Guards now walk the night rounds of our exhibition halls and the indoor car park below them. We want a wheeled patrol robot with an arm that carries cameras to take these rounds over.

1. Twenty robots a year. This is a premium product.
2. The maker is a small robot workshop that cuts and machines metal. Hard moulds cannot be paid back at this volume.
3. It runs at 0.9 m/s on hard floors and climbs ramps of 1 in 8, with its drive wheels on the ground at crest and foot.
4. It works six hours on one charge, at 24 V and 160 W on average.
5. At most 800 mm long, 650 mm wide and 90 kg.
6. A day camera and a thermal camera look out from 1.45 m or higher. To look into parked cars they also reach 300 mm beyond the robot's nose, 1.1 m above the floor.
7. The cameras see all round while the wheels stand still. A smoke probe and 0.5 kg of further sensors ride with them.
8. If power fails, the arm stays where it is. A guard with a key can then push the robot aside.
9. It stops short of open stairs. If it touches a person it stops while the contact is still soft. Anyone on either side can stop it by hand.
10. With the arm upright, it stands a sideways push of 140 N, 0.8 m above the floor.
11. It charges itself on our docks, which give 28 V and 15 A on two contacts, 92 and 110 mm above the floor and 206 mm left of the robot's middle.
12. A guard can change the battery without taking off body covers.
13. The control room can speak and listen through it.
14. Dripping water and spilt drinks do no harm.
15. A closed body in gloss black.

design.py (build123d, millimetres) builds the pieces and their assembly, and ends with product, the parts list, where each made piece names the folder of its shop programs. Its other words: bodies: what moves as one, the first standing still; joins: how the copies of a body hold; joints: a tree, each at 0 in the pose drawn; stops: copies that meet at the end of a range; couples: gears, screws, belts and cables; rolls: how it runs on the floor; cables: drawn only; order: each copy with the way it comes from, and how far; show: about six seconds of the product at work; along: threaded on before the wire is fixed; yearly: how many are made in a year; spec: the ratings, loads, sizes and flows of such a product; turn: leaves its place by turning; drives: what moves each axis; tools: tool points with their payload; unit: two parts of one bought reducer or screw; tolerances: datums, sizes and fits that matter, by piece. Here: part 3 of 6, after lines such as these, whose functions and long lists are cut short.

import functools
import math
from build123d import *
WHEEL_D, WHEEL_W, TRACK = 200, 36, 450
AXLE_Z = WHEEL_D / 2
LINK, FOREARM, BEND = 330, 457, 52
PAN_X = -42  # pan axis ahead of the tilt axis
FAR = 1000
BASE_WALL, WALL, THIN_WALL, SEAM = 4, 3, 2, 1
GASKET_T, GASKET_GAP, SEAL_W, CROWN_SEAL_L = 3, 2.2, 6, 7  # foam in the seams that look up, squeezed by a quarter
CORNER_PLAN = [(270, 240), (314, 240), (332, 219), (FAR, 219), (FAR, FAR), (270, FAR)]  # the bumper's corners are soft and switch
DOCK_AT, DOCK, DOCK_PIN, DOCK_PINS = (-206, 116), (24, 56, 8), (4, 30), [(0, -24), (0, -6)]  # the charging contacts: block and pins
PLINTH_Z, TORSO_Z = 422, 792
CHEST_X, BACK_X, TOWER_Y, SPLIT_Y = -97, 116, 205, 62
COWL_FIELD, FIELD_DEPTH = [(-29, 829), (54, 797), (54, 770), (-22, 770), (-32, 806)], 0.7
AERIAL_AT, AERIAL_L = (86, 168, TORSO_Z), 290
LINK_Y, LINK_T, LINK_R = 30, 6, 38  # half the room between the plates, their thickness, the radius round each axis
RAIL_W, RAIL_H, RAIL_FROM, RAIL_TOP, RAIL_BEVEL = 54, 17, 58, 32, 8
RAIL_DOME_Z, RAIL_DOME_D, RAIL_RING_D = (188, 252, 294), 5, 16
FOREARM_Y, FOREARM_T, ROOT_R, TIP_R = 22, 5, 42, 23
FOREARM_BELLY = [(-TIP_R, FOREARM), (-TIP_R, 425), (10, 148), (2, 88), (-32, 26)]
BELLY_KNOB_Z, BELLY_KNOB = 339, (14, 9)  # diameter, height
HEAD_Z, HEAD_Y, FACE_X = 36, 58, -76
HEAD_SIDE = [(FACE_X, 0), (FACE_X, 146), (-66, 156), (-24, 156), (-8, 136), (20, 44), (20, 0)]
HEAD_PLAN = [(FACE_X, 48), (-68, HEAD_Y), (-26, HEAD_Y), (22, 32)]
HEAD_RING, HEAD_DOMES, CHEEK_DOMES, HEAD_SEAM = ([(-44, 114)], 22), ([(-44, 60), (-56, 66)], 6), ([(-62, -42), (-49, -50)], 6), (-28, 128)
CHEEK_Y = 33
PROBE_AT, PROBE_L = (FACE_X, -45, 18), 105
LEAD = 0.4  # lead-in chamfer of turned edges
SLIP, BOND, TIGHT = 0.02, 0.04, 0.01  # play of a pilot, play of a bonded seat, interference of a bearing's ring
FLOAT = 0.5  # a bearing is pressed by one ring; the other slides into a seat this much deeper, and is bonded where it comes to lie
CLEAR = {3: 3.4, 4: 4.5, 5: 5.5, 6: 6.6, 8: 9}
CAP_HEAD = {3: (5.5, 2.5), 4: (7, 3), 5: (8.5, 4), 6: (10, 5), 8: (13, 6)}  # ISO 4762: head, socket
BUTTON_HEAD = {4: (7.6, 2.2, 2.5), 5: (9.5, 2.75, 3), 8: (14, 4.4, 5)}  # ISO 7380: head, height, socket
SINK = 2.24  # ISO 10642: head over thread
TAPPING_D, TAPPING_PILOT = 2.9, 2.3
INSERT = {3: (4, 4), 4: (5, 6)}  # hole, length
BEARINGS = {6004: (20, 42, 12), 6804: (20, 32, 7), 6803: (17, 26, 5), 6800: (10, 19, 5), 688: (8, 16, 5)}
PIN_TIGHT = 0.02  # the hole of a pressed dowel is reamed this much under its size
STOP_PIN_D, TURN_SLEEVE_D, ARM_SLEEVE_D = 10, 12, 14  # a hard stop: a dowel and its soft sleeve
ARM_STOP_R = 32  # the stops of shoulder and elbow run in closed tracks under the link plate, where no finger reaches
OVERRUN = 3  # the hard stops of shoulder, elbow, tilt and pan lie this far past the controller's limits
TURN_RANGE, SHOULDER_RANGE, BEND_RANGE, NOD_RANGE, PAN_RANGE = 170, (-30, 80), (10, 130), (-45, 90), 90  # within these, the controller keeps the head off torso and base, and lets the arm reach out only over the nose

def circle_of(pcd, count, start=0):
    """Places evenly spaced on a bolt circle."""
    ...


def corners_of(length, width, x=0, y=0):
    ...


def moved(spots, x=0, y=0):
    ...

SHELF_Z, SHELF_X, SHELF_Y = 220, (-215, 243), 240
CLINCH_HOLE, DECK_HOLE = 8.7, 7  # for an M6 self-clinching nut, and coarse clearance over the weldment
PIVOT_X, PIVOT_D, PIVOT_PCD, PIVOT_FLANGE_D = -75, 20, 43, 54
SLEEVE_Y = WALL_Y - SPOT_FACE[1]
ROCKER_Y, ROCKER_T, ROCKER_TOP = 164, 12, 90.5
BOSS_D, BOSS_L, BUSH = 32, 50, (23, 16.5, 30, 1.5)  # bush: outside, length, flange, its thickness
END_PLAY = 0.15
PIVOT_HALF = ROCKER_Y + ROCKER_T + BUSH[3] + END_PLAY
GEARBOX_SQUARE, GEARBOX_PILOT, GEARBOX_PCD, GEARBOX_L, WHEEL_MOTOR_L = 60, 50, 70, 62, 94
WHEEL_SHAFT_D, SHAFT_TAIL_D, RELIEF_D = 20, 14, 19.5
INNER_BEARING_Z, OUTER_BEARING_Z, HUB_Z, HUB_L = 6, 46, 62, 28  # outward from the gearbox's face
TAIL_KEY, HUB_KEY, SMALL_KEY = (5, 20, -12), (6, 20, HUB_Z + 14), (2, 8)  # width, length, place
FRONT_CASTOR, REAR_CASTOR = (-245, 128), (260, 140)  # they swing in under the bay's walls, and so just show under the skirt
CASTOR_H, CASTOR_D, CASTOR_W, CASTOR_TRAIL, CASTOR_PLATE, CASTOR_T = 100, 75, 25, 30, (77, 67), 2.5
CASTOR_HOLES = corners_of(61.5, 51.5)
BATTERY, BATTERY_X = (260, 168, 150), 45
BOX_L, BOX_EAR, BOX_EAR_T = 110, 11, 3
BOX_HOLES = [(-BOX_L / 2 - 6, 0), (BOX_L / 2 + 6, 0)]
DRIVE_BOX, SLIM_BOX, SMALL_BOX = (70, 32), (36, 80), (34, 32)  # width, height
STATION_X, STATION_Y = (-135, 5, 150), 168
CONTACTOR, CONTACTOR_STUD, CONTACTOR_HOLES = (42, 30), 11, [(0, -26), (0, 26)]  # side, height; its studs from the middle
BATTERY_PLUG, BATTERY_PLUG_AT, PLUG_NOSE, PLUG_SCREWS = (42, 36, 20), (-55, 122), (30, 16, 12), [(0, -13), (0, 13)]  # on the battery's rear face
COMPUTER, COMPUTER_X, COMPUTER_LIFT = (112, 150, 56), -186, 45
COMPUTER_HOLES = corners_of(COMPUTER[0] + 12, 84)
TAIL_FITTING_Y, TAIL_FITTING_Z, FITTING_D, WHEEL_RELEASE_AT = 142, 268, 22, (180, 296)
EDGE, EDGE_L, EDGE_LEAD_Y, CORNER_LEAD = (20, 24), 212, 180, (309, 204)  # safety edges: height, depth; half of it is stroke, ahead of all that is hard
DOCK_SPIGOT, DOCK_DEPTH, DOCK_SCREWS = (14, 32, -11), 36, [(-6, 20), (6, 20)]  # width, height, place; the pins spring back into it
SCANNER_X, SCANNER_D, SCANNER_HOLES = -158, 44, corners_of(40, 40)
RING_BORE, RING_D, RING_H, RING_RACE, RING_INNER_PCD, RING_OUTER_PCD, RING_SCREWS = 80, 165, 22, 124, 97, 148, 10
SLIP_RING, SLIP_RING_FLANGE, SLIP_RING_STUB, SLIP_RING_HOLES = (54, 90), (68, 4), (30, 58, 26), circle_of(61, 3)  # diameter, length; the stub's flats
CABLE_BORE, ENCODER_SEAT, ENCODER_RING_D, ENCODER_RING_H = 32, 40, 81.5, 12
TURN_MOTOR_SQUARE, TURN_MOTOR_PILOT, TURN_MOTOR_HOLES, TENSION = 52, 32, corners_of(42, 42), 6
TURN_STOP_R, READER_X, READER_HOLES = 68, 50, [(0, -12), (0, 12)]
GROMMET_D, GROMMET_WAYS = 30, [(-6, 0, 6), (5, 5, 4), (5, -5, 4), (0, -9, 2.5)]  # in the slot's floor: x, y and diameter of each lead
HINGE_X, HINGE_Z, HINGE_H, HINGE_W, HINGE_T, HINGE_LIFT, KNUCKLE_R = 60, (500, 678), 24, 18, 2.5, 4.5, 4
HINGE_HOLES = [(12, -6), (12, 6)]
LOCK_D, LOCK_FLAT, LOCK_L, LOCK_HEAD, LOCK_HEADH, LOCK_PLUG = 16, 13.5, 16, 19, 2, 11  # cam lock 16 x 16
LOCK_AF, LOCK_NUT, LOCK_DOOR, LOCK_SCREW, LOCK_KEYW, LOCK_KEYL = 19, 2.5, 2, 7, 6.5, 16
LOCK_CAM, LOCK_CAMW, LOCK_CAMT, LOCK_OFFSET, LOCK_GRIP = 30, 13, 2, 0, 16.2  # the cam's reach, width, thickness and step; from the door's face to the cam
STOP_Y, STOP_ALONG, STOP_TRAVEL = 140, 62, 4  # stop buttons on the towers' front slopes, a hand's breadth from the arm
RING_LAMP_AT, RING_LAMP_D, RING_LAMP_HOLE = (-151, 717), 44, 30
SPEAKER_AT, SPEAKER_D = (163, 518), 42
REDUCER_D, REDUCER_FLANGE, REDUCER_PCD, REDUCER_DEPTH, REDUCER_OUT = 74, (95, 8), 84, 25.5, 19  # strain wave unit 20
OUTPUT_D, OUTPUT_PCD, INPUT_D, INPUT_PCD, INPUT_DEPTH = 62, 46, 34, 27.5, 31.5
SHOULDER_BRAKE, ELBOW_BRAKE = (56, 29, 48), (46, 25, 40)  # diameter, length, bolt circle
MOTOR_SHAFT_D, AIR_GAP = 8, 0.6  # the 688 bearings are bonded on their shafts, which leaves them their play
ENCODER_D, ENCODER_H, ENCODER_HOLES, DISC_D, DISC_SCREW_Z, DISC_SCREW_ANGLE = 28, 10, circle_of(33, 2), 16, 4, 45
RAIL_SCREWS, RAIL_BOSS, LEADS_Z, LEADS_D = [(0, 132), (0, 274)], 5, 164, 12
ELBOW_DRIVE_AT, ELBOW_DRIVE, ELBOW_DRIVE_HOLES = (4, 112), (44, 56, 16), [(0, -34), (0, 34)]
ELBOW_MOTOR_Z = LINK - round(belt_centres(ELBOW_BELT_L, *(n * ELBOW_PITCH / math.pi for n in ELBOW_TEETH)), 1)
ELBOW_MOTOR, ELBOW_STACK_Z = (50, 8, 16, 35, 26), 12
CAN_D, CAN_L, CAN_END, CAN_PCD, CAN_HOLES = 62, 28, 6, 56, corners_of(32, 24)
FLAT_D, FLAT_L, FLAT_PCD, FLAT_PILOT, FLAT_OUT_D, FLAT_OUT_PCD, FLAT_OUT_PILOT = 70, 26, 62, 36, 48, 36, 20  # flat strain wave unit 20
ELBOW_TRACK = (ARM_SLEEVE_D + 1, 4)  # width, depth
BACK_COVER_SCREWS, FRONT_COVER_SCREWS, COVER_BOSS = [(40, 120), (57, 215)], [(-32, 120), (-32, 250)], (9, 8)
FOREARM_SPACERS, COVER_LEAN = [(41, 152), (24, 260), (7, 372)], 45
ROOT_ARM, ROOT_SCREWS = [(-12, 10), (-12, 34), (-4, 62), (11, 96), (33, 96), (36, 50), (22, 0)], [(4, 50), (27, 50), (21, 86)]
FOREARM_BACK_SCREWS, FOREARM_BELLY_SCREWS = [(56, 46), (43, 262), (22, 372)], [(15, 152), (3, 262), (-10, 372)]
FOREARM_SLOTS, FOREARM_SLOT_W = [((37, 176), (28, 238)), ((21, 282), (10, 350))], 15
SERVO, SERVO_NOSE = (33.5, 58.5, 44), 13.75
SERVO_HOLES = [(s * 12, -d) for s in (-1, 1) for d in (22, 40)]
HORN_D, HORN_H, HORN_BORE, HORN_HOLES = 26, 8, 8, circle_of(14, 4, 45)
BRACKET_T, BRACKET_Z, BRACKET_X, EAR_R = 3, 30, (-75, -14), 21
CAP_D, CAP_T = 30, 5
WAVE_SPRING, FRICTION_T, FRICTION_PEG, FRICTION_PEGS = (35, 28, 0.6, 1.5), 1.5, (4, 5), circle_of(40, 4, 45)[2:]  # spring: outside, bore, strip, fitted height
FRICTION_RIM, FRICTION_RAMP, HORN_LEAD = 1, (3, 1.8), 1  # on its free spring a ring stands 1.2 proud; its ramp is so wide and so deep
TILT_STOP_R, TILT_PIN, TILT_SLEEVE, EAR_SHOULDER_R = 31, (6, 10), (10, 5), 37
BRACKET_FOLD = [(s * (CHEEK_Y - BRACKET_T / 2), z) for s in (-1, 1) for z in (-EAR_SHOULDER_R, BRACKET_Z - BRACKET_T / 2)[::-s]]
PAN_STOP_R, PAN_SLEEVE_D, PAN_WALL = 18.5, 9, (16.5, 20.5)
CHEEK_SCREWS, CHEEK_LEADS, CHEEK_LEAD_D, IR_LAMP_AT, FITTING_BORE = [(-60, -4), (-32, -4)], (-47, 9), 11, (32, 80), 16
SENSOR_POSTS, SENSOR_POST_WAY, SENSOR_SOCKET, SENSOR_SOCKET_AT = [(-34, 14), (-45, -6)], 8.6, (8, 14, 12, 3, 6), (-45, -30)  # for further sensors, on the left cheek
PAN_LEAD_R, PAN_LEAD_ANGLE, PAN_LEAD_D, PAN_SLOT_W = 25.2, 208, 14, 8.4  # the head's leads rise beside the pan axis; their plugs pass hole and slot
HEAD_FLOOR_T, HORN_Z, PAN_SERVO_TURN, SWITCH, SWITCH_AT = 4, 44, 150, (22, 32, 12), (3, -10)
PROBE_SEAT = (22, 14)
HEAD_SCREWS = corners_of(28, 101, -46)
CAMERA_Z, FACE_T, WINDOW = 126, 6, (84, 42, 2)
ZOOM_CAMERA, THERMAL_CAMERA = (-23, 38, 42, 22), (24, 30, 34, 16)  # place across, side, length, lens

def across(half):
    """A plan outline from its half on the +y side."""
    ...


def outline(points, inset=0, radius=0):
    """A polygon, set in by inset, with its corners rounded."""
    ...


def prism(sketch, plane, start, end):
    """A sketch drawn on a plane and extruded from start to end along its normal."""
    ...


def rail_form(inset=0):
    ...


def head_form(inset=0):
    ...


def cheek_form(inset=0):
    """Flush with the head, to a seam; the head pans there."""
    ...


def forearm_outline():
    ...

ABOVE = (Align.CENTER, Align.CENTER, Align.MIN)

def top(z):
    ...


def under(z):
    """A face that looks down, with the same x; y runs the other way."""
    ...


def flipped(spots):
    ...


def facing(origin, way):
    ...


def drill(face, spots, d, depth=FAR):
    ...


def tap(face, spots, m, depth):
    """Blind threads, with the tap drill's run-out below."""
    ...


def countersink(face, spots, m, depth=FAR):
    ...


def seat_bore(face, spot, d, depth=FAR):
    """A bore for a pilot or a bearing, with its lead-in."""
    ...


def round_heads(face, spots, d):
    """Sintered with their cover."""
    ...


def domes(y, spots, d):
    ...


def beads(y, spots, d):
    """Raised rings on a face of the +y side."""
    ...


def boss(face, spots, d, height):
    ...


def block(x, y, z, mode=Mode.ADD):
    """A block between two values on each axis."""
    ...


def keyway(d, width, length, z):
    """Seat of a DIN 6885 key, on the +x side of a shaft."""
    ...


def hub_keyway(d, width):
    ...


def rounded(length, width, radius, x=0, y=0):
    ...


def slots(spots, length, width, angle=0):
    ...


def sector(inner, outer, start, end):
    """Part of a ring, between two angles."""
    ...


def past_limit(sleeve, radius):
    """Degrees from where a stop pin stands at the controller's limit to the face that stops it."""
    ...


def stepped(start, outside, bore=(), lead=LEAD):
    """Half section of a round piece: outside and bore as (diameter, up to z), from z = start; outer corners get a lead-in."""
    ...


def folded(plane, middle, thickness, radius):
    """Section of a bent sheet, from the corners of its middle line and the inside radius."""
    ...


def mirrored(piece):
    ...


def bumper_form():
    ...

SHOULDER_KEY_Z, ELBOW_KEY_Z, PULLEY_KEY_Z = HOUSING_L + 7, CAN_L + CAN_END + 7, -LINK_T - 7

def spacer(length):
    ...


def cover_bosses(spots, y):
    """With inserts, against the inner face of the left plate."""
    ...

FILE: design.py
def make_link_front_cover():
    """A channel between the plates; its flanges are notched for the motor."""
    half, ends = LINK_Y - 0.2, (4, LINK - 62)
    with BuildPart() as part:
        block((-LINK_R, 2 * WALL - LINK_R + THIN_WALL), (-half, half), ends)
        block((WALL - LINK_R, 0), (WALL - half, half - WALL), ends, Mode.SUBTRACT)
        drill(Plane.XZ.offset(LINK_Y), [(0, ELBOW_MOTOR_Z)], CAN_D + 4)
        drill(Plane.XZ.offset(LINK_Y), [(0, 0)], OUTPUT_PCD + 16)
        cover_bosses(FRONT_COVER_SCREWS, LINK_Y)
    return part.part


def make_link_rail_cover():
    """Covers the belt on one side and the encoders on the other."""
    seat = Plane.XZ.offset(-LINK_Y - LINK_T)
    with BuildPart() as part:
        add(rail_form())
        add(rail_form(THIN_WALL), mode=Mode.SUBTRACT)
        split(bisect_by=seat, keep=Keep.BOTTOM)
        boss(seat.offset(1 - RAIL_H), RAIL_SCREWS, 10, RAIL_H - 1)
        beads(LINK_Y + LINK_T + RAIL_H, RAIL_SCREWS[:1], RAIL_RING_D)
        for way in (-1, 1):
            for z in RAIL_DOME_Z:
                round_heads(facing((way * RAIL_W / 2, LINK_Y + LINK_T + 4, z), (way, 0, 0)), [(0, 0)], RAIL_DOME_D)
        drill(seat.offset(-RAIL_BOSS), RAIL_SCREWS, 6.5)
        drill(seat, RAIL_SCREWS, CLEAR[3])
    return part.part


# ================================================================ elbow drive
def make_elbow_motor_housing():
    stator = ELBOW_MOTOR[0]
    _, seat, width = BEARINGS[688]
    with BuildPart() as part:
        revolve(stepped(0, [(CAN_D, CAN_L)], [(seat - 2.5, CAN_END - width), (seat - TIGHT, CAN_END), (stator - 2.5, ELBOW_STACK_Z), (stator + BOND, CAN_L)]), Axis.Z)
        drill(top(CAN_END), CAN_HOLES, 3)
        tap(top(CAN_L), circle_of(CAN_PCD, 4, 45), 3, 8)
        drill(facing((0, -CAN_D / 2, CAN_L - 5), (0, -1, 0)), [(0, 0)], 6, 10)  # the stator's leads
    return part.part


def make_elbow_motor_cap():
    _, seat, width = BEARINGS[688]
    with BuildPart() as part:
        revolve(stepped(-2, [(ELBOW_MOTOR[0], 0), (CAN_D, CAN_END)], [(ELBOW_MOTOR[0] - 4, 0), (seat - TIGHT, width), (seat - 2.5, CAN_END)]), Axis.Z)
        drill(top(CAN_END), circle_of(CAN_PCD, 4, 45), CLEAR[3])
        drill(top(CAN_END), circle_of(ELBOW_BRAKE[2], 3, 90), 3)
    return part.part


def make_elbow_rotor_shaft():
    _, stack, _, _, seat = ELBOW_MOTOR
    steps = [(MOTOR_SHAFT_D - SLIP, CAN_END), (MOTOR_SHAFT_D + 2, ELBOW_STACK_Z - 3), (seat + 3, ELBOW_STACK_Z - 1), (seat - BOND, ELBOW_STACK_Z + stack + 1),
             (MOTOR_SHAFT_D + 2, CAN_L - END_PLAY), (MOTOR_SHAFT_D - SLIP, CAN_L + CAN_END + ELBOW_BRAKE[1] + 7)]
    with BuildPart() as part:
        revolve(stepped(PULLEY_KEY_Z - 6, steps, lead=0.3), Axis.Z)
        for z in (PULLEY_KEY_Z, ELBOW_KEY_Z):
            keyway(MOTOR_SHAFT_D, *SMALL_KEY, z)
    return part.part


def make_elbow_hub():
    """Pressed into the forearm's root: it centres that on the reducer, and carries the idler bearing and the encoder's disc."""
    bore, _, width = BEARINGS[6803]
    with BuildPart() as part:
        revolve(stepped(-3, [(FLAT_OUT_PILOT - SLIP, 0), (FLAT_OUT_PILOT + PIN_TIGHT, FOREARM_Y), (FLAT_OUT_PILOT - SLIP, LINK_Y + FLOAT),
                             (bore + TIGHT, LINK_Y + FLOAT + width), (MOTOR_SHAFT_D - SLIP, LINK_Y + LINK_T + 7)]), Axis.Z)
    return part.part


# ================================================================ forearm, with the elbow's axis at its origin
def make_forearm_root():
    """Ties both plates to the reducer's output; it lies on the right plate, and steps round the reducer's housing."""
    with BuildPart() as part:
        with BuildSketch() as side:
            add(outline(ROOT_ARM))
            Circle(FLAT_OUT_D / 2)
            fillet(side.vertices(), 7)
        extrude(amount=2 * FOREARM_Y)
        drill(top(2 * FOREARM_Y), [(0, 0)], FLAT_D + 3, FOREARM_Y)
        seat_bore(top(FOREARM_Y), (0, 0), FLAT_OUT_PILOT)
        drill(top(FOREARM_Y), circle_of(FLAT_OUT_PCD, 8), CLEAR[4])
        tap(top(2 * FOREARM_Y), ROOT_SCREWS, 4, 10)
        tap(under(0), flipped(ROOT_SCREWS), 4, 10)
    return part.part


def forearm_plate(face, hand):
    """What both plates have; face is the outer one."""
    with BuildPart() as part:
        with BuildSketch():
            add(forearm_outline())
            for a, b in FOREARM_SLOTS:
                SlotCenterPoint((Vector(a) + Vector(b)) / 2, b, FOREARM_SLOT_W, mode=Mode.SUBTRACT)
        extrude(amount=FOREARM_T)
        drill(top(FOREARM_T), [(0, FOREARM)], HORN_D + 1.5)
        countersink(face, [(x, hand * z) for x, z in ROOT_SCREWS + FOREARM_SPACERS], 4)
        drill(top(FOREARM_T), moved(FRICTION_PEGS, 0, FOREARM), FRICTION_PEG[0] + 0.3)
        drill(top(FOREARM_T), [(0, FOREARM - TILT_STOP_R)], TILT_PIN[0] - PIN_TIGHT)
        countersink(face, [(x, hand * z) for x, z in moved(SERVO_HOLES, 0, FOREARM)], 3)
    return part.part


def make_left_forearm_plate():
    with BuildPart() as part:
        add(forearm_plate(top(FOREARM_T), 1))
        drill(top(FOREARM_T), [(0, 0)], FLAT_D + 2)
        countersink(top(FOREARM_T), FOREARM_BACK_SCREWS + FOREARM_BELLY_SCREWS, 3)
    return part.part


def make_right_forearm_plate():
    width, depth = ELBOW_TRACK
    beyond = OVERRUN - math.degrees((width - ARM_SLEEVE_D) / 2 / ARM_STOP_R)
    track = CenterArc((0, 0), ARM_STOP_R, 270 - BEND_RANGE[1] - beyond, BEND_RANGE[1] - BEND_RANGE[0] + 2 * beyond)
    with BuildPart() as part:
        add(forearm_plate(under(0), -1))
        drill(top(FOREARM_T), [(0, 0)], FLAT_OUT_PILOT)
        countersink(under(0), circle_of(FLAT_OUT_PCD, 8), 4)
        with BuildSketch():  # the link's stop pin runs in this blind track, whose ends are the elbow's stops
            SlotArc(track, width)
        extrude(amount=depth, mode=Mode.SUBTRACT)
    return part.part


def make_forearm_spacer():
    return spacer(2 * FOREARM_Y)


def forearm_strip(region, screws, *knobs):
    """The forearm's skin between its plates, as far as it lies in a region."""
    with BuildPart() as strip:
        with BuildSketch(Plane.XZ):
            add(forearm_outline())
            offset(amount=-WALL, mode=Mode.SUBTRACT)
            add(outline(region), mode=Mode.INTERSECT)
        extrude(amount=FOREARM_Y - 0.2, both=True)
        cover_bosses(screws, FOREARM_Y)
        for face in knobs:
            with Locations(face):
                add(round_part(-1, (BELLY_KNOB,), (), 2))
        block((-FAR, 0), (-9, 9), (FOREARM - 76, FOREARM), Mode.SUBTRACT)  # the head's leads leave here
    with BuildPart() as part:  # leaning, it fits the sintering chamber in one piece
        add(strip.part, rotation=(0, COVER_LEAN, 0))
    return part.part


def make_forearm_cover():
    return forearm_strip([(20, -4), (FAR, -4), (FAR, FOREARM - 66), *FOREARM_SPACERS[::-1]], FOREARM_BACK_SCREWS)


def make_forearm_belly_cover():
    front, back = (Vector(x, 0, z) for x, z in FOREARM_BELLY[1:3])
    knob = facing(front + (back - front) * ((BELLY_KNOB_Z - front.Z) / (back - front).Z), Vector(0, 1, 0).cross(back - front)).offset(-1)
    return forearm_strip([(-FAR, 62), (20, 62), *FOREARM_SPACERS, (0, FOREARM - 46), (-FAR, FOREARM - 46)], FOREARM_BELLY_SCREWS, knob)


def make_friction_ring():
    """Pegged to a forearm plate; a wave spring inside its rim presses it on the bracket's ear, which slides on over its ramp."""
    (width, depth), bore, pocket = FRICTION_RAMP, (HORN_D + 1) / 2, (WAVE_SPRING[0] + 0.8) / 2
    with BuildPart() as part:
        with BuildSketch(Plane.XZ):
            Polygon((bore, 0), (pocket, 0), (pocket, -FRICTION_RIM), (TIP_R, -FRICTION_RIM), (TIP_R, FRICTION_T - depth), (TIP_R - width, FRICTION_T), (bore, FRICTION_T), align=None)
        revolve(axis=Axis.Z)
        boss(top(-FRICTION_PEG[1]), FRICTION_PEGS, *FRICTION_PEG)
    return part.part


# ================================================================ head, with the tilt axis at its origin
PAN_HORN = Pos(PAN_X, 0, HORN_Z + HORN_H + SERVO[2] / 2)
PAN_SERVO = PAN_HORN * Rot(0, 0, PAN_SERVO_TURN)
PAN_SERVO_HOLES = [tuple((PAN_SERVO * Pos(spot)).position)[:2] for spot in SERVO_HOLES]
PAN_LEADS = moved(circle_of(2 * PAN_LEAD_R, 1, PAN_LEAD_ANGLE), PAN_X)
FACE = Plane((FACE_X, 0, 0), x_dir=(0, 1, 0), z_dir=(1, 0, 0))  # looks to the rear


def make_head_bracket():
    """Two shoulders on each ear meet the forearm's stop pins just past the tilt's limits."""
    bend, beyond = BRACKET_Z - 2 * BRACKET_T, past_limit(TILT_SLEEVE[0], TILT_STOP_R)
    lowered, raised = (circle_of(2 * EAR_SHOULDER_R, 1, BEND - 90 - nod)[0] for nod in (NOD_RANGE[1] + beyond, NOD_RANGE[0] - beyond))
    with BuildPart() as part:
        extrude(folded(Plane.YZ, BRACKET_FOLD, BRACKET_T, BRACKET_T), FAR, both=True)
        with BuildSketch(Plane.XZ):
            add(outline([(BRACKET_X[0], -10), lowered, (0, 0), raised, (EAR_R, bend - 2), (BRACKET_X[1], bend - 2), (BRACKET_X[1], BRACKET_Z), (BRACKET_X[0], BRACKET_Z)]))
            Circle(EAR_R)
        extrude(amount=FAR, both=True, mode=Mode.INTERSECT)
        drill(Plane.XZ.offset(CHEEK_Y), HORN_HOLES, CLEAR[3])
        drill(Plane.XZ.offset(CHEEK_Y), CHEEK_SCREWS, 3)
        drill(Plane.XZ.offset(CHEEK_Y), [CHEEK_LEADS], CHEEK_LEAD_D)
        drill(Plane.XZ.offset(CHEEK_Y), SENSOR_POSTS, 4, BRACKET_T)
        drill(top(BRACKET_Z), moved(HORN_HOLES, PAN_X), CLEAR[3])
        drill(top(BRACKET_Z), [(PAN_X, 0)], HORN_BORE + 0.4)
        drill(top(BRACKET_Z), PAN_LEADS, PAN_LEAD_D)
        drill(top(BRACKET_Z), [(PAN_X + PAN_STOP_R, 0)], 4)
    return part.part


def make_hub_cap():
    with BuildPart() as part:
        revolve(stepped(0, [(CAP_D, CAP_T)], lead=1), Axis.Z)
        countersink(top(CAP_T), HORN_HOLES, 3)
    return part.part


def make_pan_hub():
    """Between the bracket and the pan servo's horn."""
    bore, length = BEARINGS[6804][0], HORN_Z - BRACKET_Z
    with BuildPart() as part:
        revolve(stepped(0, [(bore + 3.5, HEAD_Z - BRACKET_Z), (bore + TIGHT, length)], [(HORN_BORE, length)]), Axis.Z)
        drill(top(length), HORN_HOLES, CLEAR[3])
    return part.part

@functools.cache
def make_right_cheek_cover():
    inner = Plane.XZ.offset(-CHEEK_Y)
    with BuildPart() as part:
        add(cheek_form())
        with BuildPart(mode=Mode.SUBTRACT):
            add(cheek_form(THIN_WALL))
            with Locations(inner), Locations(*CHEEK_SCREWS):
                Cylinder(5, FAR, mode=Mode.SUBTRACT)
        drill(inner.offset(-6), CHEEK_SCREWS, 6.5)
        drill(inner, CHEEK_SCREWS, CLEAR[3])
        drill(inner, [CHEEK_LEADS], 12, THIN_WALL)  # lets the powder out, and on the left the probe's lead in
        domes(HEAD_Y, *CHEEK_DOMES)
    return part.part


def make_left_cheek_cover():
    with BuildPart() as part:
        add(mirrored(make_right_cheek_cover()))
        with BuildPart():  # sleeve for the probe
            boss(FACE, [PROBE_AT[1:]], *PROBE_SEAT)
            add(mirrored(cheek_form(0.5)), mode=Mode.INTERSECT)
        drill(FACE.offset(PROBE_SEAT[1]), [PROBE_AT[1:]], FITTING_BORE + 0.3, PROBE_SEAT[1])
        drill(Plane.XZ.offset(HEAD_Y), SENSOR_POSTS, SENSOR_POST_WAY)
        drill(FACE.offset(THIN_WALL), [SENSOR_SOCKET_AT], SENSOR_SOCKET[0] + 0.3, THIN_WALL)
    return part.part


def make_head_floor():
    """Carries the pan servo and its bearing; the ends of the wall under it are the pan's stops."""
    _, seat, width = BEARINGS[6804]
    stop, sweep = PAN_RANGE + past_limit(PAN_SLEEVE_D, PAN_STOP_R), PAN_RANGE + 2 * OVERRUN
    way_of_leads = CenterArc((PAN_X, 0), PAN_LEAD_R, PAN_LEAD_ANGLE - sweep, 2 * sweep)
    with BuildPart() as part:
        extrude(top(HEAD_Z) * outline(across([*HEAD_PLAN[:-1], (HEAD_SIDE[-1][0], CHEEK_Y)]), THIN_WALL + 0.8, 4), HEAD_FLOOR_T)
        boss(top(HEAD_Z), [(PAN_X, 0)], seat + 8, width + 3)
        boss(top(HEAD_Z), PAN_SERVO_HOLES, 8, HORN_Z + HORN_H - HEAD_Z)
        with BuildSketch(top(HEAD_Z)), Locations((PAN_X, 0)):
            add(sector(*PAN_WALL, stop, 360 - stop))
        extrude(amount=BRACKET_Z + 0.5 - HEAD_Z)
        with BuildSketch(top(HEAD_Z)):  # the head's leads stay where they are while it pans
            SlotArc(way_of_leads, PAN_SLOT_W)
        extrude(amount=HEAD_FLOOR_T, mode=Mode.SUBTRACT)
        drill(top(HEAD_Z + width), [(PAN_X, 0)], seat + 0.4)  # the ring is bonded where the servo centres it
        drill(top(FAR), [(PAN_X, 0)], seat - 3)
        drill(top(FAR), PAN_SERVO_HOLES + HEAD_SCREWS, CLEAR[3])
        drill(top(HEAD_Z + 4), PAN_SERVO_HOLES, 6.2)
        drill(top(HEAD_Z + 2), HEAD_SCREWS, 6.2)
    return part.part


def camera_screws(camera):
    y, side, *_ = camera
    return corners_of(side - 8, side - 8, y, CAMERA_Z)[::3]


def make_head_shell():
    width, height, depth = WINDOW
    floor = HEAD_Z + HEAD_FLOOR_T
    with BuildPart() as part:
        add(head_form())
        with BuildPart(mode=Mode.SUBTRACT):  # seam between crown and back
            block((HEAD_SEAM[0], FAR), (-FAR, FAR), (HEAD_SEAM[1], HEAD_SEAM[1] + 2 * SEAM))
            add(head_form(FIELD_DEPTH), mode=Mode.SUBTRACT)
        with BuildPart():
            beads(HEAD_Y, *HEAD_RING)
            domes(HEAD_Y, *HEAD_DOMES)
            mirror(about=Plane.XZ)
        with BuildPart(mode=Mode.SUBTRACT):
            add(head_form(THIN_WALL))
            add(prism(rounded(width + 8, height + 6, 4, 0, CAMERA_Z), FACE, 0, FACE_T), mode=Mode.SUBTRACT)
            for x, y in HEAD_SCREWS:
                block((x - 4, x + 4), (y - math.copysign(3.5, y), math.copysign(HEAD_Y, y)), (floor, floor + 11), Mode.SUBTRACT)
        drill(under(floor), flipped(HEAD_SCREWS), TAPPING_PILOT, 9)
        add(prism(rounded(width + 0.6, height + 0.6, 6, 0, CAMERA_Z), FACE, 0, depth), mode=Mode.SUBTRACT)
        drill(FACE.offset(THIN_WALL), [(s * IR_LAMP_AT[0], IR_LAMP_AT[1]) for s in (-1, 1)], FITTING_BORE + 0.3, THIN_WALL)
        for camera in (ZOOM_CAMERA, THERMAL_CAMERA):
            drill(FACE.offset(FACE_T), [(camera[0], CAMERA_Z)], camera[3] + 0.6)
            countersink(Plane((FACE_X + depth, 0, 0), x_dir=(0, 1, 0), z_dir=(-1, 0, 0)), flipped(camera_screws(camera)), 3, FACE_T)
    return part.part


def make_head_window():
    """The thermal camera has its own germanium lens and looks through the hole."""
    with BuildPart() as part:
        extrude(rounded(*WINDOW[:2], 6), WINDOW[2])
        drill(top(WINDOW[2]), [(THERMAL_CAMERA[0], 0)], THERMAL_CAMERA[3] + 0.6)
    return part.part


# ================================================================ standard parts
def hex_socket(z, across_flats, depth):
    with BuildSketch(top(z)) as socket:
        RegularPolygon(across_flats / 2, 6, major_radius=False)
    extrude(socket.sketch, -depth, mode=Mode.SUBTRACT)


def screw(m, length, head):
    """A shank below z = 0 under the half section of a head."""
    with BuildPart() as part:
        with BuildSketch(Plane.XZ):
            Polygon((0, -length), (0.4 * m, -length), (m / 2, 0.1 * m - length), *head, (0, head[-1][1]), align=None)
        revolve(axis=Axis.Z)
    return part.part


@functools.cache
def cap_screw(m, length):
    d, key = CAP_HEAD[m]
    with BuildPart() as part:
        add(screw(m, length, [(m / 2, 0), (d / 2, 0), (d / 2, 0.9 * m), (d / 2 - 0.1 * m, m)]))
        hex_socket(m, key, m / 2)
    return part.part


@functools.cache
def button_screw(m, length):
    d, height, key = BUTTON_HEAD[m]
    with BuildPart() as part:
        add(screw(m, length, [(m / 2, 0), (d / 2, 0), (d / 2, 0.15 * height), (0.4 * d, 0.65 * height), (0.22 * d, height)]))
        hex_socket(height, key, 0.6 * height)
    return part.part


@functools.cache
def sunk_screw(m, length):
    with BuildPart() as part:
        add(screw(m, length, [(m / 2, (m - SINK * m) / 2), (SINK * m / 2, 0)]))
        hex_socket(0, 0.625 * m, 0.4 * m)
    return part.part


@functools.cache
def tapping_screw(length):
    with BuildPart() as part:
        add(screw(TAPPING_D, length, [(TAPPING_D / 2, 0), (2.75, 0), (2.75, 1.4), (1.9, 2.4)]))
        block((-1.4, 1.4), (-0.3, 0.3), (1.2, 3), Mode.SUBTRACT)
        block((-0.3, 0.3), (-1.4, 1.4), (1.2, 3), Mode.SUBTRACT)
    return part.part


@functools.cache
def set_screw(m, length):
    with BuildPart() as part:
        add(screw(m, length, [(m / 2, 0)]))
        hex_socket(0, m / 2, m / 2)
    return part.part


@functools.cache
def round_part(start, outside, bore=(), lead=0):
    with BuildPart() as part:
        revolve(stepped(start, outside, bore, lead), Axis.Z)
    return part.part


def ring(outside, bore, height, lead=0):
    return round_part(0, ((outside, height),), ((bore, height),), lead)


def dowel(d, length):
    return ring(d, 0, length, LEAD)


def clinch_nut():
    return round_part(-0.9, ((CLINCH_HOLE, 0), (11, 4)), ((6, 4),))


def bearing_ring(number, outer):
    bore, outside, width = BEARINGS[number]
    race = bore + 0.32 * (outside - bore)
    if not outer:
        return ring(race, bore, width)
    rim = outside - 0.25 * (outside - bore)
    return round_part(0, ((outside, width),), ((rim, 0.3), (race + 0.1, width - 0.3), (rim, width)))


def flanged_bush():
    outside, length, flange, thickness = BUSH
    return round_part(thickness - length, ((outside, 0), (flange, thickness)), ((PIVOT_D + 0.04, thickness),))


@functools.cache
def key(width, length):
    """DIN 6885 A; the floor of its seat is x = 0."""
    with BuildPart() as part:
        extrude(Plane.YZ * slots([(0, 0)], length, width, 90), width)
    return part.part


@functools.cache
def circlip():
    """DIN 471, 20 x 1.2, sprung into its groove."""
    inner, lug, width, gap = 9.5, 4, 2.6, 3.6
    across_lugs = (gap + lug) / 2
    with BuildPart() as part:
        with BuildSketch() as flat:
            with Locations((0, 0.2 * width)):
                Circle(inner + 0.8 * width)
            with Locations(*((s * across_lugs, -0.6 * inner) for s in (-1, 1))):
                Rectangle(lug, inner + lug, align=(Align.CENTER, Align.MAX))
            Circle(inner + lug, mode=Mode.INTERSECT)
            Circle(inner, mode=Mode.SUBTRACT)
            Rectangle(gap, inner + 2 * lug, align=(Align.CENTER, Align.MAX), mode=Mode.SUBTRACT)
            fillet(flat.vertices(), 0.15 * width)
            with Locations(*((s * across_lugs, -math.sqrt((inner + lug - 2) ** 2 - across_lugs**2)) for s in (-1, 1))):
                Circle(1, mode=Mode.SUBTRACT)
        extrude(amount=1.2)
    return part.part


def buffer(d, height, m, stud):
    return round_part(-stud, ((m, 0), (d, height)), (), LEAD)


def stop_sleeve(d, height, pin=STOP_PIN_D):
    return ring(d, pin + BOND, height)


def insert(m):
    hole, length = INSERT[m]
    return round_part(-length, ((hole, 0),), ((m, 0),))


def cable_bush(hole, length):
    """In a plate from z = 0 up, with its flange below."""
    return round_part(-1, ((hole + 3, 0), (hole - 0.2, length)), ((hole - 2, length),))


def grommet():
    """In the floor of the shoulder's slot, whose top is z = 0; with a hole for each lead."""
    with BuildPart() as part:
        add(round_part(-WALL - 2, ((GROMMET_D + 6, -WALL), (GROMMET_D, 0), (GROMMET_D + 6, 3))))
        for x, y, d in GROMMET_WAYS:
            drill(top(3), [(x, y)], d + 0.1)
    return part.part


def crown_seal():
    """A strip on the chest panel's edge, above the shoulder's seal."""
    with BuildPart() as part:
        block((SPLIT_Y - SEAL_W, SPLIT_Y), (TORSO_Z - CROWN_SEAL_L, TORSO_Z), (0, GASKET_T))
    return part.part


def foam_seal(d):
    """A strip wound once round that diameter, before it is squeezed."""
    return ring(d + 2 * GASKET_T, d, SEAL_W)


def wave_spring():
    """Three waves, at its fitted height."""
    outside, bore, strip, height = WAVE_SPRING
    wave = (height - strip) / 2
    rims = [Edge.make_spline([(x, y, wave + wave * math.cos(3 * math.atan2(y, x))) for x, y in circle_of(d, 36)], periodic=True) for d in (bore, outside)]
    with BuildPart() as part:
        extrude(Face.make_surface_from_curves(*rims), amount=strip, dir=(0, 0, 1))
    return part.part


@functools.cache
def standoff(m, length, stud=0):
    """Hexagonal; tapped at the top, and at the foot unless it has a stud."""
    with BuildPart() as part:
        with BuildSketch():
            RegularPolygon({3: 5.5, 4: 7, 5: 8}[m] / 2, 6, major_radius=False)
        extrude(amount=length)
        drill(top(length), [(0, 0)], m, 2 * m + 1)
        if stud:
            boss(under(0), [(0, 0)], m, stud)
        else:
            drill(under(0), [(0, 0)], m, 2 * m + 1)
    return part.part


@functools.cache
def panel_nut(d):
    with BuildPart() as part:
        with BuildSketch():
            RegularPolygon(0.6 * d + 1, 6, major_radius=False)
            Circle(d / 2, mode=Mode.SUBTRACT)
        extrude(amount=4)
    return part.part


# ================================================================ bought units of the drives
@functools.cache
def wheel_motor_case():
    with BuildPart() as part:
        extrude(rounded(GEARBOX_SQUARE, GEARBOX_SQUARE, 4), -GEARBOX_L)
        extrude(top(-GEARBOX_L) * rounded(57, 57, 12), 20 - WHEEL_MOTOR_L)
        boss(under(-GEARBOX_L), [(0, 0)], 50, WHEEL_MOTOR_L)  # brake and encoder
        boss(top(0), [(0, 0)], GEARBOX_PILOT - SLIP, 3)
        block((-9, 9), (20, 36), (-128, -108))  # socket
        block((-6, 6), (20, 31), (-152, -140))  # the brake's own socket
        drill(top(3), [(0, 0)], 26.2, 32)
        drill(top(0), circle_of(GEARBOX_PCD, 4, 45), 5, 12)
    return part.part


@functools.cache
def wheel_motor_output():
    with BuildPart() as part:
        add(round_part(-28, ((26, 1),), ((SHAFT_TAIL_D, 1),)))
        hub_keyway(SHAFT_TAIL_D, TAIL_KEY[0])
    return part.part


TREAD_Z, RIM_D = (TRACK - WHEEL_W) / 2 - ROCKER_Y, 170


@functools.cache
def wheel_hub():
    web = HUB_Z + 6
    with BuildPart() as part:
        add(round_part(TREAD_Z, ((RIM_D, TREAD_Z + WHEEL_W),), ((RIM_D - 10, web), (40, web + 8), (RIM_D - 10, TREAD_Z + WHEEL_W)), LEAD))
        add(round_part(HUB_Z, ((46, HUB_Z + HUB_L),), ((WHEEL_SHAFT_D, HUB_Z + HUB_L),), LEAD))
        drill(top(web + 8), circle_of(106, 6), 32)
        hub_keyway(WHEEL_SHAFT_D, HUB_KEY[0])
    return part.part


@functools.cache
def wheel_tyre():
    with BuildPart() as part:
        add(round_part(TREAD_Z, ((WHEEL_D, TREAD_Z + WHEEL_W),), ((RIM_D, TREAD_Z + WHEEL_W),)))
        fillet(part.edges().filter_by(GeomType.CIRCLE).group_by(SortBy.RADIUS)[-1], 9)
    return part.part


CASTOR_AXLE = (CASTOR_TRAIL, 0, CASTOR_D / 2 - CASTOR_H)


@functools.cache
def castor_plate():
    with BuildPart() as part:
        extrude(rounded(*CASTOR_PLATE, 6), -CASTOR_T)
        boss(under(-CASTOR_T), [(0, 0)], 50, 9)
        add(round_part(-17, ((20, -14.2), (10, -CASTOR_T))))  # king pin
        drill(top(0), CASTOR_HOLES, 8.2)
    return part.part


@functools.cache
def castor_fork():
    x, _, z = CASTOR_AXLE
    with BuildPart() as part:
        extrude(Plane.XZ * outline([(-22, -11.6), (24, -11.6), (x + 10, z), (x + 5, z - 9), (x - 8, z - 8), (-22, -26)]), 18.5, both=True)
        block((-FAR, FAR), (-16, 16), (-FAR, -14.1), Mode.SUBTRACT)
        boss(Plane.XZ.offset(-18), [(x, z)], 8, 36)
        drill(top(0), [(0, 0)], 10.1, 20)
    return part.part


@functools.cache
def castor_wheel():
    with BuildPart() as part:
        add(round_part(-15.8, ((20, -CASTOR_W / 2), (CASTOR_D, CASTOR_W / 2), (20, 15.8)), ((8.1, 15.8),)))
        fillet(part.edges().filter_by(GeomType.CIRCLE).group_by(SortBy.RADIUS)[-1], 4)
    return part.part


def slewing_ring(outer):
    with BuildPart() as part:
        add(ring(RING_D, RING_RACE + 0.1, RING_H, LEAD) if outer else ring(RING_RACE, RING_BORE, RING_H, LEAD))
        drill(top(RING_H), circle_of(RING_OUTER_PCD if outer else RING_INNER_PCD, RING_SCREWS), CLEAR[5] if outer else 5)
        if outer:
            drill(top(RING_H), circle_of(RING_OUTER_PCD, RING_SCREWS), 9.5, 5.4)
    return part.part


def turn_motor_case():
    with BuildPart() as part:
        extrude(rounded(TURN_MOTOR_SQUARE, TURN_MOTOR_SQUARE, 4), -10)
        add(round_part(-150, ((42, -128), (48, -68), (52, -10), (TURN_MOTOR_PILOT, 3)), (), LEAD))
        block((-34, -15), (-8, 8), (-122, -104))  # socket
        drill(top(3), [(0, 0)], 12.1, 20)
        drill(top(0), TURN_MOTOR_HOLES, 4, 10)
    return part.part


def keyed_shaft(d, width, start, end, key_z):
    """The shaft of a bought unit, with the key that comes in it."""
    with BuildPart() as part:
        add(round_part(start, ((d, end),), (), LEAD))
        with Locations((d / 2 - 0.6 * width, 0, key_z)):
            add(key(width, 4 * width))
    return part.part


def belt_pulley(d, face, flange, bore, key_width, hub, m):
    """Teeth from z = 0 to face, between two flanges if it has any, with the set screw along y."""
    steps = ((d + 5, 0), (d, face), (d + 5, face + flange)) if flange else ((d, face),)  # drawn plain over the tips of its teeth
    with BuildPart() as part:
        add(round_part(-flange - hub, ((27, -flange), *steps) if hub else steps, ((bore, face + flange),)))
        hub_keyway(bore, key_width)
        drill(facing((0, 0, -flange - hub / 2 if hub else face / 2), (0, -1, 0)), [(0, 0)], m)
    return part.part


def belt(small, large, centres, width, thickness):
    """Round two pulleys on the x axis, the small one at the origin."""
    def loop(r1, r2):
        lean = math.degrees(math.asin((r2 - r1) / centres))
        with BuildSketch(mode=Mode.PRIVATE) as sketch:
            with BuildLine():
                a = CenterArc((0, 0), r1, 90 + lean, 180 - 2 * lean)
                b = CenterArc((centres, 0), r2, -90 - lean, 180 + 2 * lean)
                Line(a @ 1, b @ 0)
                Line(b @ 1, a @ 0)
            make_face()
        return sketch.sketch
    with BuildPart() as part:
        extrude(loop(small / 2 + thickness, large / 2 + thickness), width)
        extrude(loop(small / 2, large / 2), width, mode=Mode.SUBTRACT)  # drawn without its teeth
    return part.part


def slip_ring_body():
    with BuildPart() as part:
        add(round_part(0, (SLIP_RING_FLANGE, SLIP_RING), ((SLIP_RING_STUB[0] + 0.1, 10), (SLIP_RING_STUB[0] + 8.1, 20), (0, SLIP_RING[1])), LEAD))
        drill(top(SLIP_RING_FLANGE[1]), SLIP_RING_HOLES, CLEAR[3])
    return part.part


def slip_ring_stub():
    d, length, flats = SLIP_RING_STUB
    with BuildPart() as part:
        add(round_part(-length, ((d, 10.1), (d + 8, 19.9)), (), LEAD))
        for hand in (-1, 1):
            block((-d, d), (hand * flats / 2, hand * d), (-length, -length / 2), Mode.SUBTRACT)
    return part.part


def encoder_reader():
    with BuildPart() as part:
        extrude(rounded(2 * (READER_X - ENCODER_RING_D / 2 - 0.3), 34, 2), 16)
        drill(under(0), READER_HOLES, 3, 7)
    return part.part


DISC_SCREW_AXIS = Rot(0, 0, DISC_SCREW_ANGLE) * Pos(0, 0, DISC_SCREW_Z) * Rot(0, 90, 0)  # z runs outward from the shaft


@functools.cache
def encoder_case():
    with BuildPart() as part:
        add(round_part(0, ((ENCODER_D, ENCODER_H),), (), LEAD))
        extrude(slots([(0, 0)], 2 * ENCODER_HOLES[0][0] + 6.5, 6.5), ENCODER_H)
        drill(under(0), [(0, 0)], DISC_D + 0.6, 8)
        block((-4, 4), (-ENCODER_D / 2 - 4, -12), (1, 8))  # socket
        drill(top(ENCODER_H), ENCODER_HOLES, 3.2)
        drill(Plane(DISC_SCREW_AXIS).offset(ENCODER_D / 2), [(0, 0)], 5, ENCODER_D / 2)  # to the disc's set screw
    return part.part


@functools.cache
def encoder_disc():
    with BuildPart() as part:
        add(round_part(0.5, ((DISC_D, 7),), ((MOTOR_SHAFT_D, 7),)))
        drill(Plane(DISC_SCREW_AXIS).offset(DISC_D / 2), [(0, 0)], 3, DISC_D / 2)
    return part.part


def brake_body(size):
    d, length, pcd = size
    with BuildPart() as part:
        add(round_part(0, ((d, 2), (d - 1, 10), (d, length)), ((15, 2), (pcd - 7, 11.5), (12, length))))
        drill(top(length), circle_of(pcd, 3, 90), 3.2)
        drill(top(length), ENCODER_HOLES, 3, 6)
    return part.part


def brake_disc(size):
    with BuildPart() as part:
        add(round_part(2.1, ((size[2] - 8, 7), (14, 11.2)), ((MOTOR_SHAFT_D, 11.2),)))
        hub_keyway(MOTOR_SHAFT_D, SMALL_KEY[0])
    return part.part


def stator(size):
    """Stack from z = 0, with its potted end windings."""
    d, stack, length, bore, _ = size
    ends = (length - stack) / 2
    return round_part(-ends, ((d - 4, 0), (d, stack), (d - 4, stack + ends)), ((bore + 2, 0), (bore, stack), (bore + 2, stack + ends)))


def rotor(size):
    _, stack, _, bore, seat = size
    return round_part(-1, ((bore - 2 * AIR_GAP, stack + 1),), ((seat, stack + 1),))


def reducer_housing():
    with BuildPart() as part:
        add(round_part(-REDUCER_DEPTH, ((REDUCER_D - SLIP, 0), REDUCER_FLANGE, (REDUCER_D, REDUCER_OUT - 2)), ((INPUT_D + 0.2, 6.9), (OUTPUT_D + 0.2, REDUCER_OUT - 2))))
        drill(top(REDUCER_FLANGE[1]), circle_of(REDUCER_PCD, 12), 3.5)
    return part.part


def reducer_output():
    with BuildPart() as part:
        add(round_part(7, ((OUTPUT_D, REDUCER_OUT),), ((26.2, REDUCER_OUT),)))
        drill(top(REDUCER_OUT), circle_of(OUTPUT_PCD, 8), 4, 6)
    return part.part


def reducer_input():
    with BuildPart() as part:
        add(round_part(-INPUT_DEPTH, ((INPUT_D, 6), (26, REDUCER_OUT + 1)), ((21, REDUCER_OUT + 1),)))
        drill(under(-INPUT_DEPTH), circle_of(INPUT_PCD, 6), 3, 4.5)
    return part.part


def flat_reducer_housing():
    with BuildPart() as part:
        add(round_part(-3, ((FLAT_PILOT - SLIP, 0), (FLAT_D, FLAT_L)), ((MOTOR_SHAFT_D + 0.1, 13.9), (FLAT_OUT_D + 0.2, FLAT_L))))
        drill(under(0), circle_of(FLAT_PCD, 8, 22.5), 3, 8)
    return part.part


def flat_reducer_output():
    with BuildPart() as part:
        add(round_part(14, ((FLAT_OUT_D, LINK_Y),), ((0, LINK_Y - 4), (FLAT_OUT_PILOT, LINK_Y))))
        drill(top(LINK_Y), circle_of(FLAT_OUT_PCD, 8), 4, 9)
    return part.part


@functools.cache
def servo_case():
    width, length, depth = SERVO
    with BuildPart() as part:
        extrude(rounded(width, length, 3, 0, SERVO_NOSE - length / 2), depth / 2, both=True)
        drill(top(depth / 2), [(0, 0)], HORN_BORE + 3.1)
        drill(top(depth / 2), SERVO_HOLES, 3, 6)
        drill(under(-depth / 2), flipped(SERVO_HOLES), 3, 6)
    return part.part


HORN_END = SERVO[2] / 2 + HORN_H


@functools.cache
def servo_horn():
    """Horn and idler, drawn as one."""
    neck = SERVO[2] / 2 + 0.1
    with BuildPart() as part:
        add(round_part(-HORN_END, ((HORN_D, -neck), (HORN_BORE + 3, neck), (HORN_D, HORN_END))))
        chamfer([edge for end in (0, -1) for edge in part.edges().group_by(Axis.Z)[end]], HORN_LEAD)
        for face in (top(HORN_END), under(-HORN_END)):
            drill(face, HORN_HOLES, 3, 7)
    return part.part


# ================================================================ bought electrics and fittings
SOCKET_X, SOCKET_H = (-39, -13, 13, 39), 10


@functools.cache
def flanged_box(size, fins):
    """A unit on two ears, with a row of keyed sockets on top at +y."""
    width, height = size
    with BuildPart() as part:
        extrude(rounded(BOX_L, width, 3), height)
        extrude(rounded(BOX_L + 2 * BOX_EAR, 24, 3), BOX_EAR_T)
        drill(top(BOX_EAR_T), BOX_HOLES, CLEAR[4])
        for x in SOCKET_X:
            block((x - 9, x + 9), (width / 2 - 16, width / 2 - 4), (height, height + SOCKET_H))
        for k in range(fins):
            block((-BOX_L / 2 + 4, BOX_L / 2 - 4), (4 + 8 * k - width / 2, 6 + 8 * k - width / 2), (height, height + SOCKET_H))
    return part.part


def safety_relay():
    """With a row of sockets along each side."""
    with BuildPart() as part:
        add(flanged_box(DRIVE_BOX, 0))
        mirror(about=Plane.XZ)
    return part.part


def elbow_drive():
    width, length, height = ELBOW_DRIVE
    with BuildPart() as part:
        extrude(rounded(width, length, 3), height)
        extrude(rounded(12, length + 22, 3), 2)
        drill(top(2), ELBOW_DRIVE_HOLES, CLEAR[3])
        for y in (-1, 1):
            block((-18, 18), (y * 16, y * 26), (height, height + 10))  # sockets
    return part.part


def computer():
    length, width, height = COMPUTER
    with BuildPart() as part:
        extrude(rounded(length, width, 4), height - 10)
        extrude(rounded(length + 22, 104, 3), BOX_EAR_T)
        drill(top(BOX_EAR_T), COMPUTER_HOLES, CLEAR[4])
        for y in range(-45, 46, 10):
            block((4 - length / 2, length / 2 - 4), (y - 1.5, y + 1.5), (height - 10, height))
        for y in (-62, 62):
            block((-42, 42), (y - 7, y + 7), (height - 10, height))  # sockets
    return part.part


BATTERY_SOCKET = Plane((BATTERY[0] / 2, *BATTERY_PLUG_AT), x_dir=(0, 1, 0), z_dir=(1, 0, 0))


def plug_nose(play=0):
    """Keyed by one cut corner."""
    x, y = PLUG_NOSE[0] / 2, PLUG_NOSE[1] / 2
    return outline([(-x, -y), (x, -y), (x, y - 5), (x - 5, y), (-x, y)], -play, 1.5)


def battery():
    with BuildPart() as part:
        extrude(rounded(*BATTERY[:2], 8), BATTERY[2])
        fillet(part.edges().group_by(Axis.Z)[-1], 4)
        add(prism(plug_nose(0.2), BATTERY_SOCKET, -PLUG_NOSE[2] - 1, 0), mode=Mode.SUBTRACT)
        drill(BATTERY_SOCKET, PLUG_SCREWS, 3, 7)
        add(prism(rounded(90, 26, 8, 0, 44), Plane.YZ, BATTERY[0] / 2 - 20, FAR), mode=Mode.SUBTRACT)  # grip
    return part.part


def battery_plug():
    with BuildPart() as part:
        extrude(rounded(*BATTERY_PLUG[:2], 4), BATTERY_PLUG[2])
        extrude(plug_nose(), -PLUG_NOSE[2])
        drill(top(BATTERY_PLUG[2]), PLUG_SCREWS, CLEAR[3])
    return part.part


def eared_unit(width, length, height, holes, m):
    """A small unit on two ears."""
    with BuildPart() as part:
        extrude(rounded(width, length, 3), height)
        extrude(rounded(12, 2 * holes[1][1] + 8, 3), BOX_EAR_T)
        drill(top(BOX_EAR_T), holes, CLEAR[m])
    return part.part


def contactor():
    side, height = CONTACTOR
    with BuildPart() as part:
        add(eared_unit(side, side, height, CONTACTOR_HOLES, 4))
        boss(top(height), [(-CONTACTOR_STUD, 0), (CONTACTOR_STUD, 0)], 14, 12)  # shrouded studs
    return part.part


def safety_edge():
    """A rubber section along z, with its foot on x = 0."""
    height, depth = EDGE
    with BuildPart() as part:
        with BuildSketch() as section:
            Rectangle(depth, height, align=(Align.MIN, Align.CENTER))
            fillet(section.vertices().group_by(Axis.X)[-1], 0.45 * height)
        extrude(amount=EDGE_L / 2, both=True)
    return part.part


@functools.cache
def corner_bumper():
    """On the +y side."""
    with BuildPart() as part:
        add(bumper_form())
        extrude(outline(CORNER_PLAN), FAR, mode=Mode.INTERSECT)
    return part.part


def dock_block():
    width, height, z = DOCK_SPIGOT
    with BuildPart() as part:
        extrude(rounded(*DOCK[:2], 3), DOCK[2])
        extrude(rounded(width, height, 5, 0, z), -DOCK_DEPTH)
        drill(top(DOCK[2]), DOCK_PINS, DOCK_PIN[0], DOCK[2])
        drill(top(DOCK[2]), DOCK_SCREWS, 3.2)
        drill(top(DOCK[2]), DOCK_SCREWS, 6, DOCK[2] - 3)
        drill(top(DOCK[2]), [(0, 9)], 6, 1)  # window of the beacon's receiver
    return part.part


def brick(size):
    with BuildPart() as part:
        Box(*size, align=ABOVE)
    return part.part


def fan(size):
    side, depth, apart, hole = size
    with BuildPart() as part:
        extrude(rounded(side, side, 3), depth)
        drill(top(depth), [(0, 0)], side - 3)
        drill(top(depth), corners_of(apart, apart), hole)
        boss(top(0), [(0, 0)], 0.42 * side, depth - 1)
        with BuildSketch():
            with PolarLocations(0.33 * side, 7):
                Rectangle(0.33 * side, 0.08 * side, rotation=12)
        extrude(amount=depth / 3)
    return part.part


SCANNER_H = 57


def scanner(window):
    if window:
        return round_part(SCANNER_H - 20, ((SCANNER_D, SCANNER_H),), (), 2)
    with BuildPart() as part:
        extrude(rounded(50, 50, 5), 27)
        boss(top(0), [(0, 0)], SCANNER_D, SCANNER_H - 20)
        drill(under(0), SCANNER_HOLES, 3, 7)
    return part.part


def bezel(d, depth, flange, height, face=0):
    """A round unit in a panel hole; the panel's front is z = 0."""
    return round_part(-depth, ((d, 0), (flange, height)), ((0, height - 1), (face, height)) if face else (), LEAD)


def stop_button_body():
    return round_part(-40, ((FITTING_D, 0), (29, 6)), ((0, -6), (16.2, 6)), LEAD)


def mushroom():
    with BuildPart() as part:
        add(round_part(STOP_TRAVEL - 6, ((16, 12), (30, 23))))
        fillet(part.edges().group_by(Axis.Z)[-1], 5)
    return part.part


def turn_switch(d, depth):
    with BuildPart() as part:
        add(bezel(d, depth, d + 8, 4))
        block((-2, 2), (-d / 2, d / 2), (4, 12))
    return part.part


def ring_lamp_body():
    with BuildPart() as part:
        add(bezel(RING_LAMP_HOLE, 22, RING_LAMP_D, 4))
        with Locations((0, 0, 2)):
            add(ring(RING_LAMP_D - 5, RING_LAMP_D - 17, 2), mode=Mode.SUBTRACT)
    return part.part


def aerial():
    return round_part(-12, ((6.35, 0), (11, 8), (6, 55), (3, 80), (6, 120), (2, AERIAL_L)))


def speaker():
    return round_part(0, ((SPEAKER_D, 3), (32, 8), (24, 16)), ((SPEAKER_D - 6, 2), (0, 16)))


def probe():
    return round_part(-14, ((FITTING_BORE, 0), (20, 10), (17, PROBE_L - 44), (25, PROBE_L - 6), (20, PROBE_L)), (), 0.8)


def camera(size):
    _, side, length, lens = size
    with BuildPart() as part:
        extrude(rounded(side, side, 2), length)
        boss(under(0), [(0, 0)], lens, FACE_T if size is THERMAL_CAMERA else FACE_T - WINDOW[2] - 0.5)
        drill(under(0), flipped(corners_of(side - 8, side - 8)[::3]), 3, 6)
    return part.part


@functools.cache
def hinge_leaf(fixed):
    """On the panel at z = 0, with the pin along y; the fixed leaf lies at +x and its beak stops the other at 90 degrees."""
    way, knuckle = (1, HINGE_H / 4) if fixed else (-1, HINGE_H / 2)
    pin = [(0, HINGE_LIFT)]
    with BuildPart() as part:
        block((way * (KNUCKLE_R + 0.6), way * HINGE_W), (-HINGE_H / 2, HINGE_H / 2), (0, HINGE_T))
        block((0, way * HINGE_W), (-knuckle, knuckle), (0.6, HINGE_T))
        boss(Plane.XZ.offset(-knuckle), pin, 2 * KNUCKLE_R, 2 * knuckle)
        if fixed:
            boss(Plane.XZ.offset(-HINGE_H / 2), pin, 3, HINGE_H)
            block((HINGE_T - HINGE_LIFT, 2), (-knuckle, knuckle), (HINGE_LIFT, HINGE_LIFT + KNUCKLE_R + 2.5))
        else:
            block((-KNUCKLE_R - 0.6, FAR), (-HINGE_H / 4 - 0.1, HINGE_H / 4 + 0.1), (0, FAR), Mode.SUBTRACT)
            drill(Plane.XZ.offset(HINGE_H), pin, 3.1)
        drill(top(HINGE_T), [(way * x, y) for x, y in HINGE_HOLES], 3.2)
    return part.part


def lock_barrel():
    with BuildPart() as barrel:
        Cylinder(LOCK_D / 2, LOCK_L, align=(Align.CENTER, Align.CENTER, Align.MAX))
        Box(LOCK_D, LOCK_FLAT, 2 * LOCK_L, mode=Mode.INTERSECT)
        Cylinder(LOCK_HEAD / 2, LOCK_HEADH, align=(Align.CENTER, Align.CENTER, Align.MIN))
        chamfer(barrel.edges().group_by(Axis.Z)[-1], 0.4 * LOCK_HEADH)
        Cylinder(LOCK_PLUG / 2 + 0.05, 3 * LOCK_L, mode=Mode.SUBTRACT)
    return barrel.part


def lock_plug():
    root = -LOCK_GRIP
    with BuildPart() as plug:
        with Locations((0, 0, LOCK_HEADH)):
            Cylinder(LOCK_PLUG / 2, LOCK_HEADH + LOCK_GRIP, align=(Align.CENTER, Align.CENTER, Align.MAX))
            Box(2.3, LOCK_KEYW + 0.3, 2 * LOCK_KEYL + 1, mode=Mode.SUBTRACT)  # keyway
        with BuildSketch(Plane.XY.offset(root - LOCK_CAMT)):
            Circle(LOCK_CAMW / 2)
            Rectangle(LOCK_CAMW / 2 + 4, LOCK_CAMW, align=(Align.MIN, Align.CENTER))
        extrude(amount=LOCK_CAMT)
        with Locations((LOCK_CAMW / 2 + 2, 0, root)):  # the step of an offset cam
            Box(LOCK_CAMT, LOCK_CAMW, LOCK_OFFSET + LOCK_CAMT, align=(Align.MIN, Align.CENTER, Align.MAX))
        with Locations((LOCK_CAMW / 2 + 2, 0, root - LOCK_OFFSET)):
            Box(LOCK_CAM - LOCK_CAMW / 2 - 2, LOCK_CAMW, LOCK_CAMT, align=(Align.MIN, Align.CENTER, Align.MAX))
        fillet(plug.edges().filter_by(Axis.Z).group_by(Axis.X)[-1], 3)
        with BuildSketch(Plane.XY.offset(root - 5.5)):
            RegularPolygon(LOCK_SCREW / 2, 6, major_radius=False)
        extrude(amount=5.5 - LOCK_CAMT)  # the cam's screw
    return plug.part


def lock_nut():
    with BuildPart() as nut:
        with BuildSketch(Plane.XY.offset(-LOCK_DOOR - LOCK_NUT)):
            RegularPolygon(LOCK_AF / 2, 6, major_radius=False)
            Circle(LOCK_D / 2 + 0.05, mode=Mode.SUBTRACT)
        extrude(amount=LOCK_NUT)
    return nut.part


# ================================================================ places
HANDS = (-1, 1)  # left, right
FLIP = Rot(180, 0, 0)
LEFTWARD, RIGHTWARD = Rot(90, 0, 0), Rot(0, 0, 180) * Rot(90, 0, 0)  # z across the robot, y up
OUTWARD = {-1: LEFTWARD, 1: RIGHTWARD}
REARWARD, FORWARD = Location(Plane.YZ), Rot(0, 0, 180) * Location(Plane.YZ)
ORIGIN = Location()


def at(frames, spots=((0, 0),), z=0, turn=ORIGIN):
    """Places at spots on a level of one frame, or of several."""
    return [frame * Pos(x, y, z) * turn for frame in (frames if isinstance(frames, list) else [frames]) for x, y in spots]


def both(frame, y, spots=((0, 0),)):
    """Places at (x, z) on the left and the right side, y from the middle, looking outward."""
    return [frame * Pos(x, s * y, z) * OUTWARD[s] for s in HANDS for x, z in spots]


def placed(piece, places):
    return [place * piece for place in places]


def keyed(frames, d, width, z):
    return at(frames, [(d / 2 - 0.6 * width, 0)], z)


AXLES, PIVOTS = (both(ORIGIN, ROCKER_Y, [(x, AXLE_Z)]) for x in (0, PIVOT_X))
SLEEVES, PIVOT_ENDS = (both(ORIGIN, y, [(PIVOT_X, AXLE_Z)]) for y in (SLEEVE_Y, PIVOT_HALF))
FRONT_CASTORS, REAR_CASTORS = ([Pos(x, s * y, CASTOR_H) for s in HANDS] for x, y in (FRONT_CASTOR, REAR_CASTOR))
CASTOR_FEET = [FRONT_CASTORS[0] * Rot(0, 0, 180), FRONT_CASTORS[1]]

STATIONS = {s: [Pos(x, s * STATION_Y, SHELF_Z) * Rot(0, 0, 90 + 90 * s) for x in STATION_X] for s in HANDS}
BOARD_SEAT = Pos(STATION_X[0], STATION_Y, SHELF_Z)
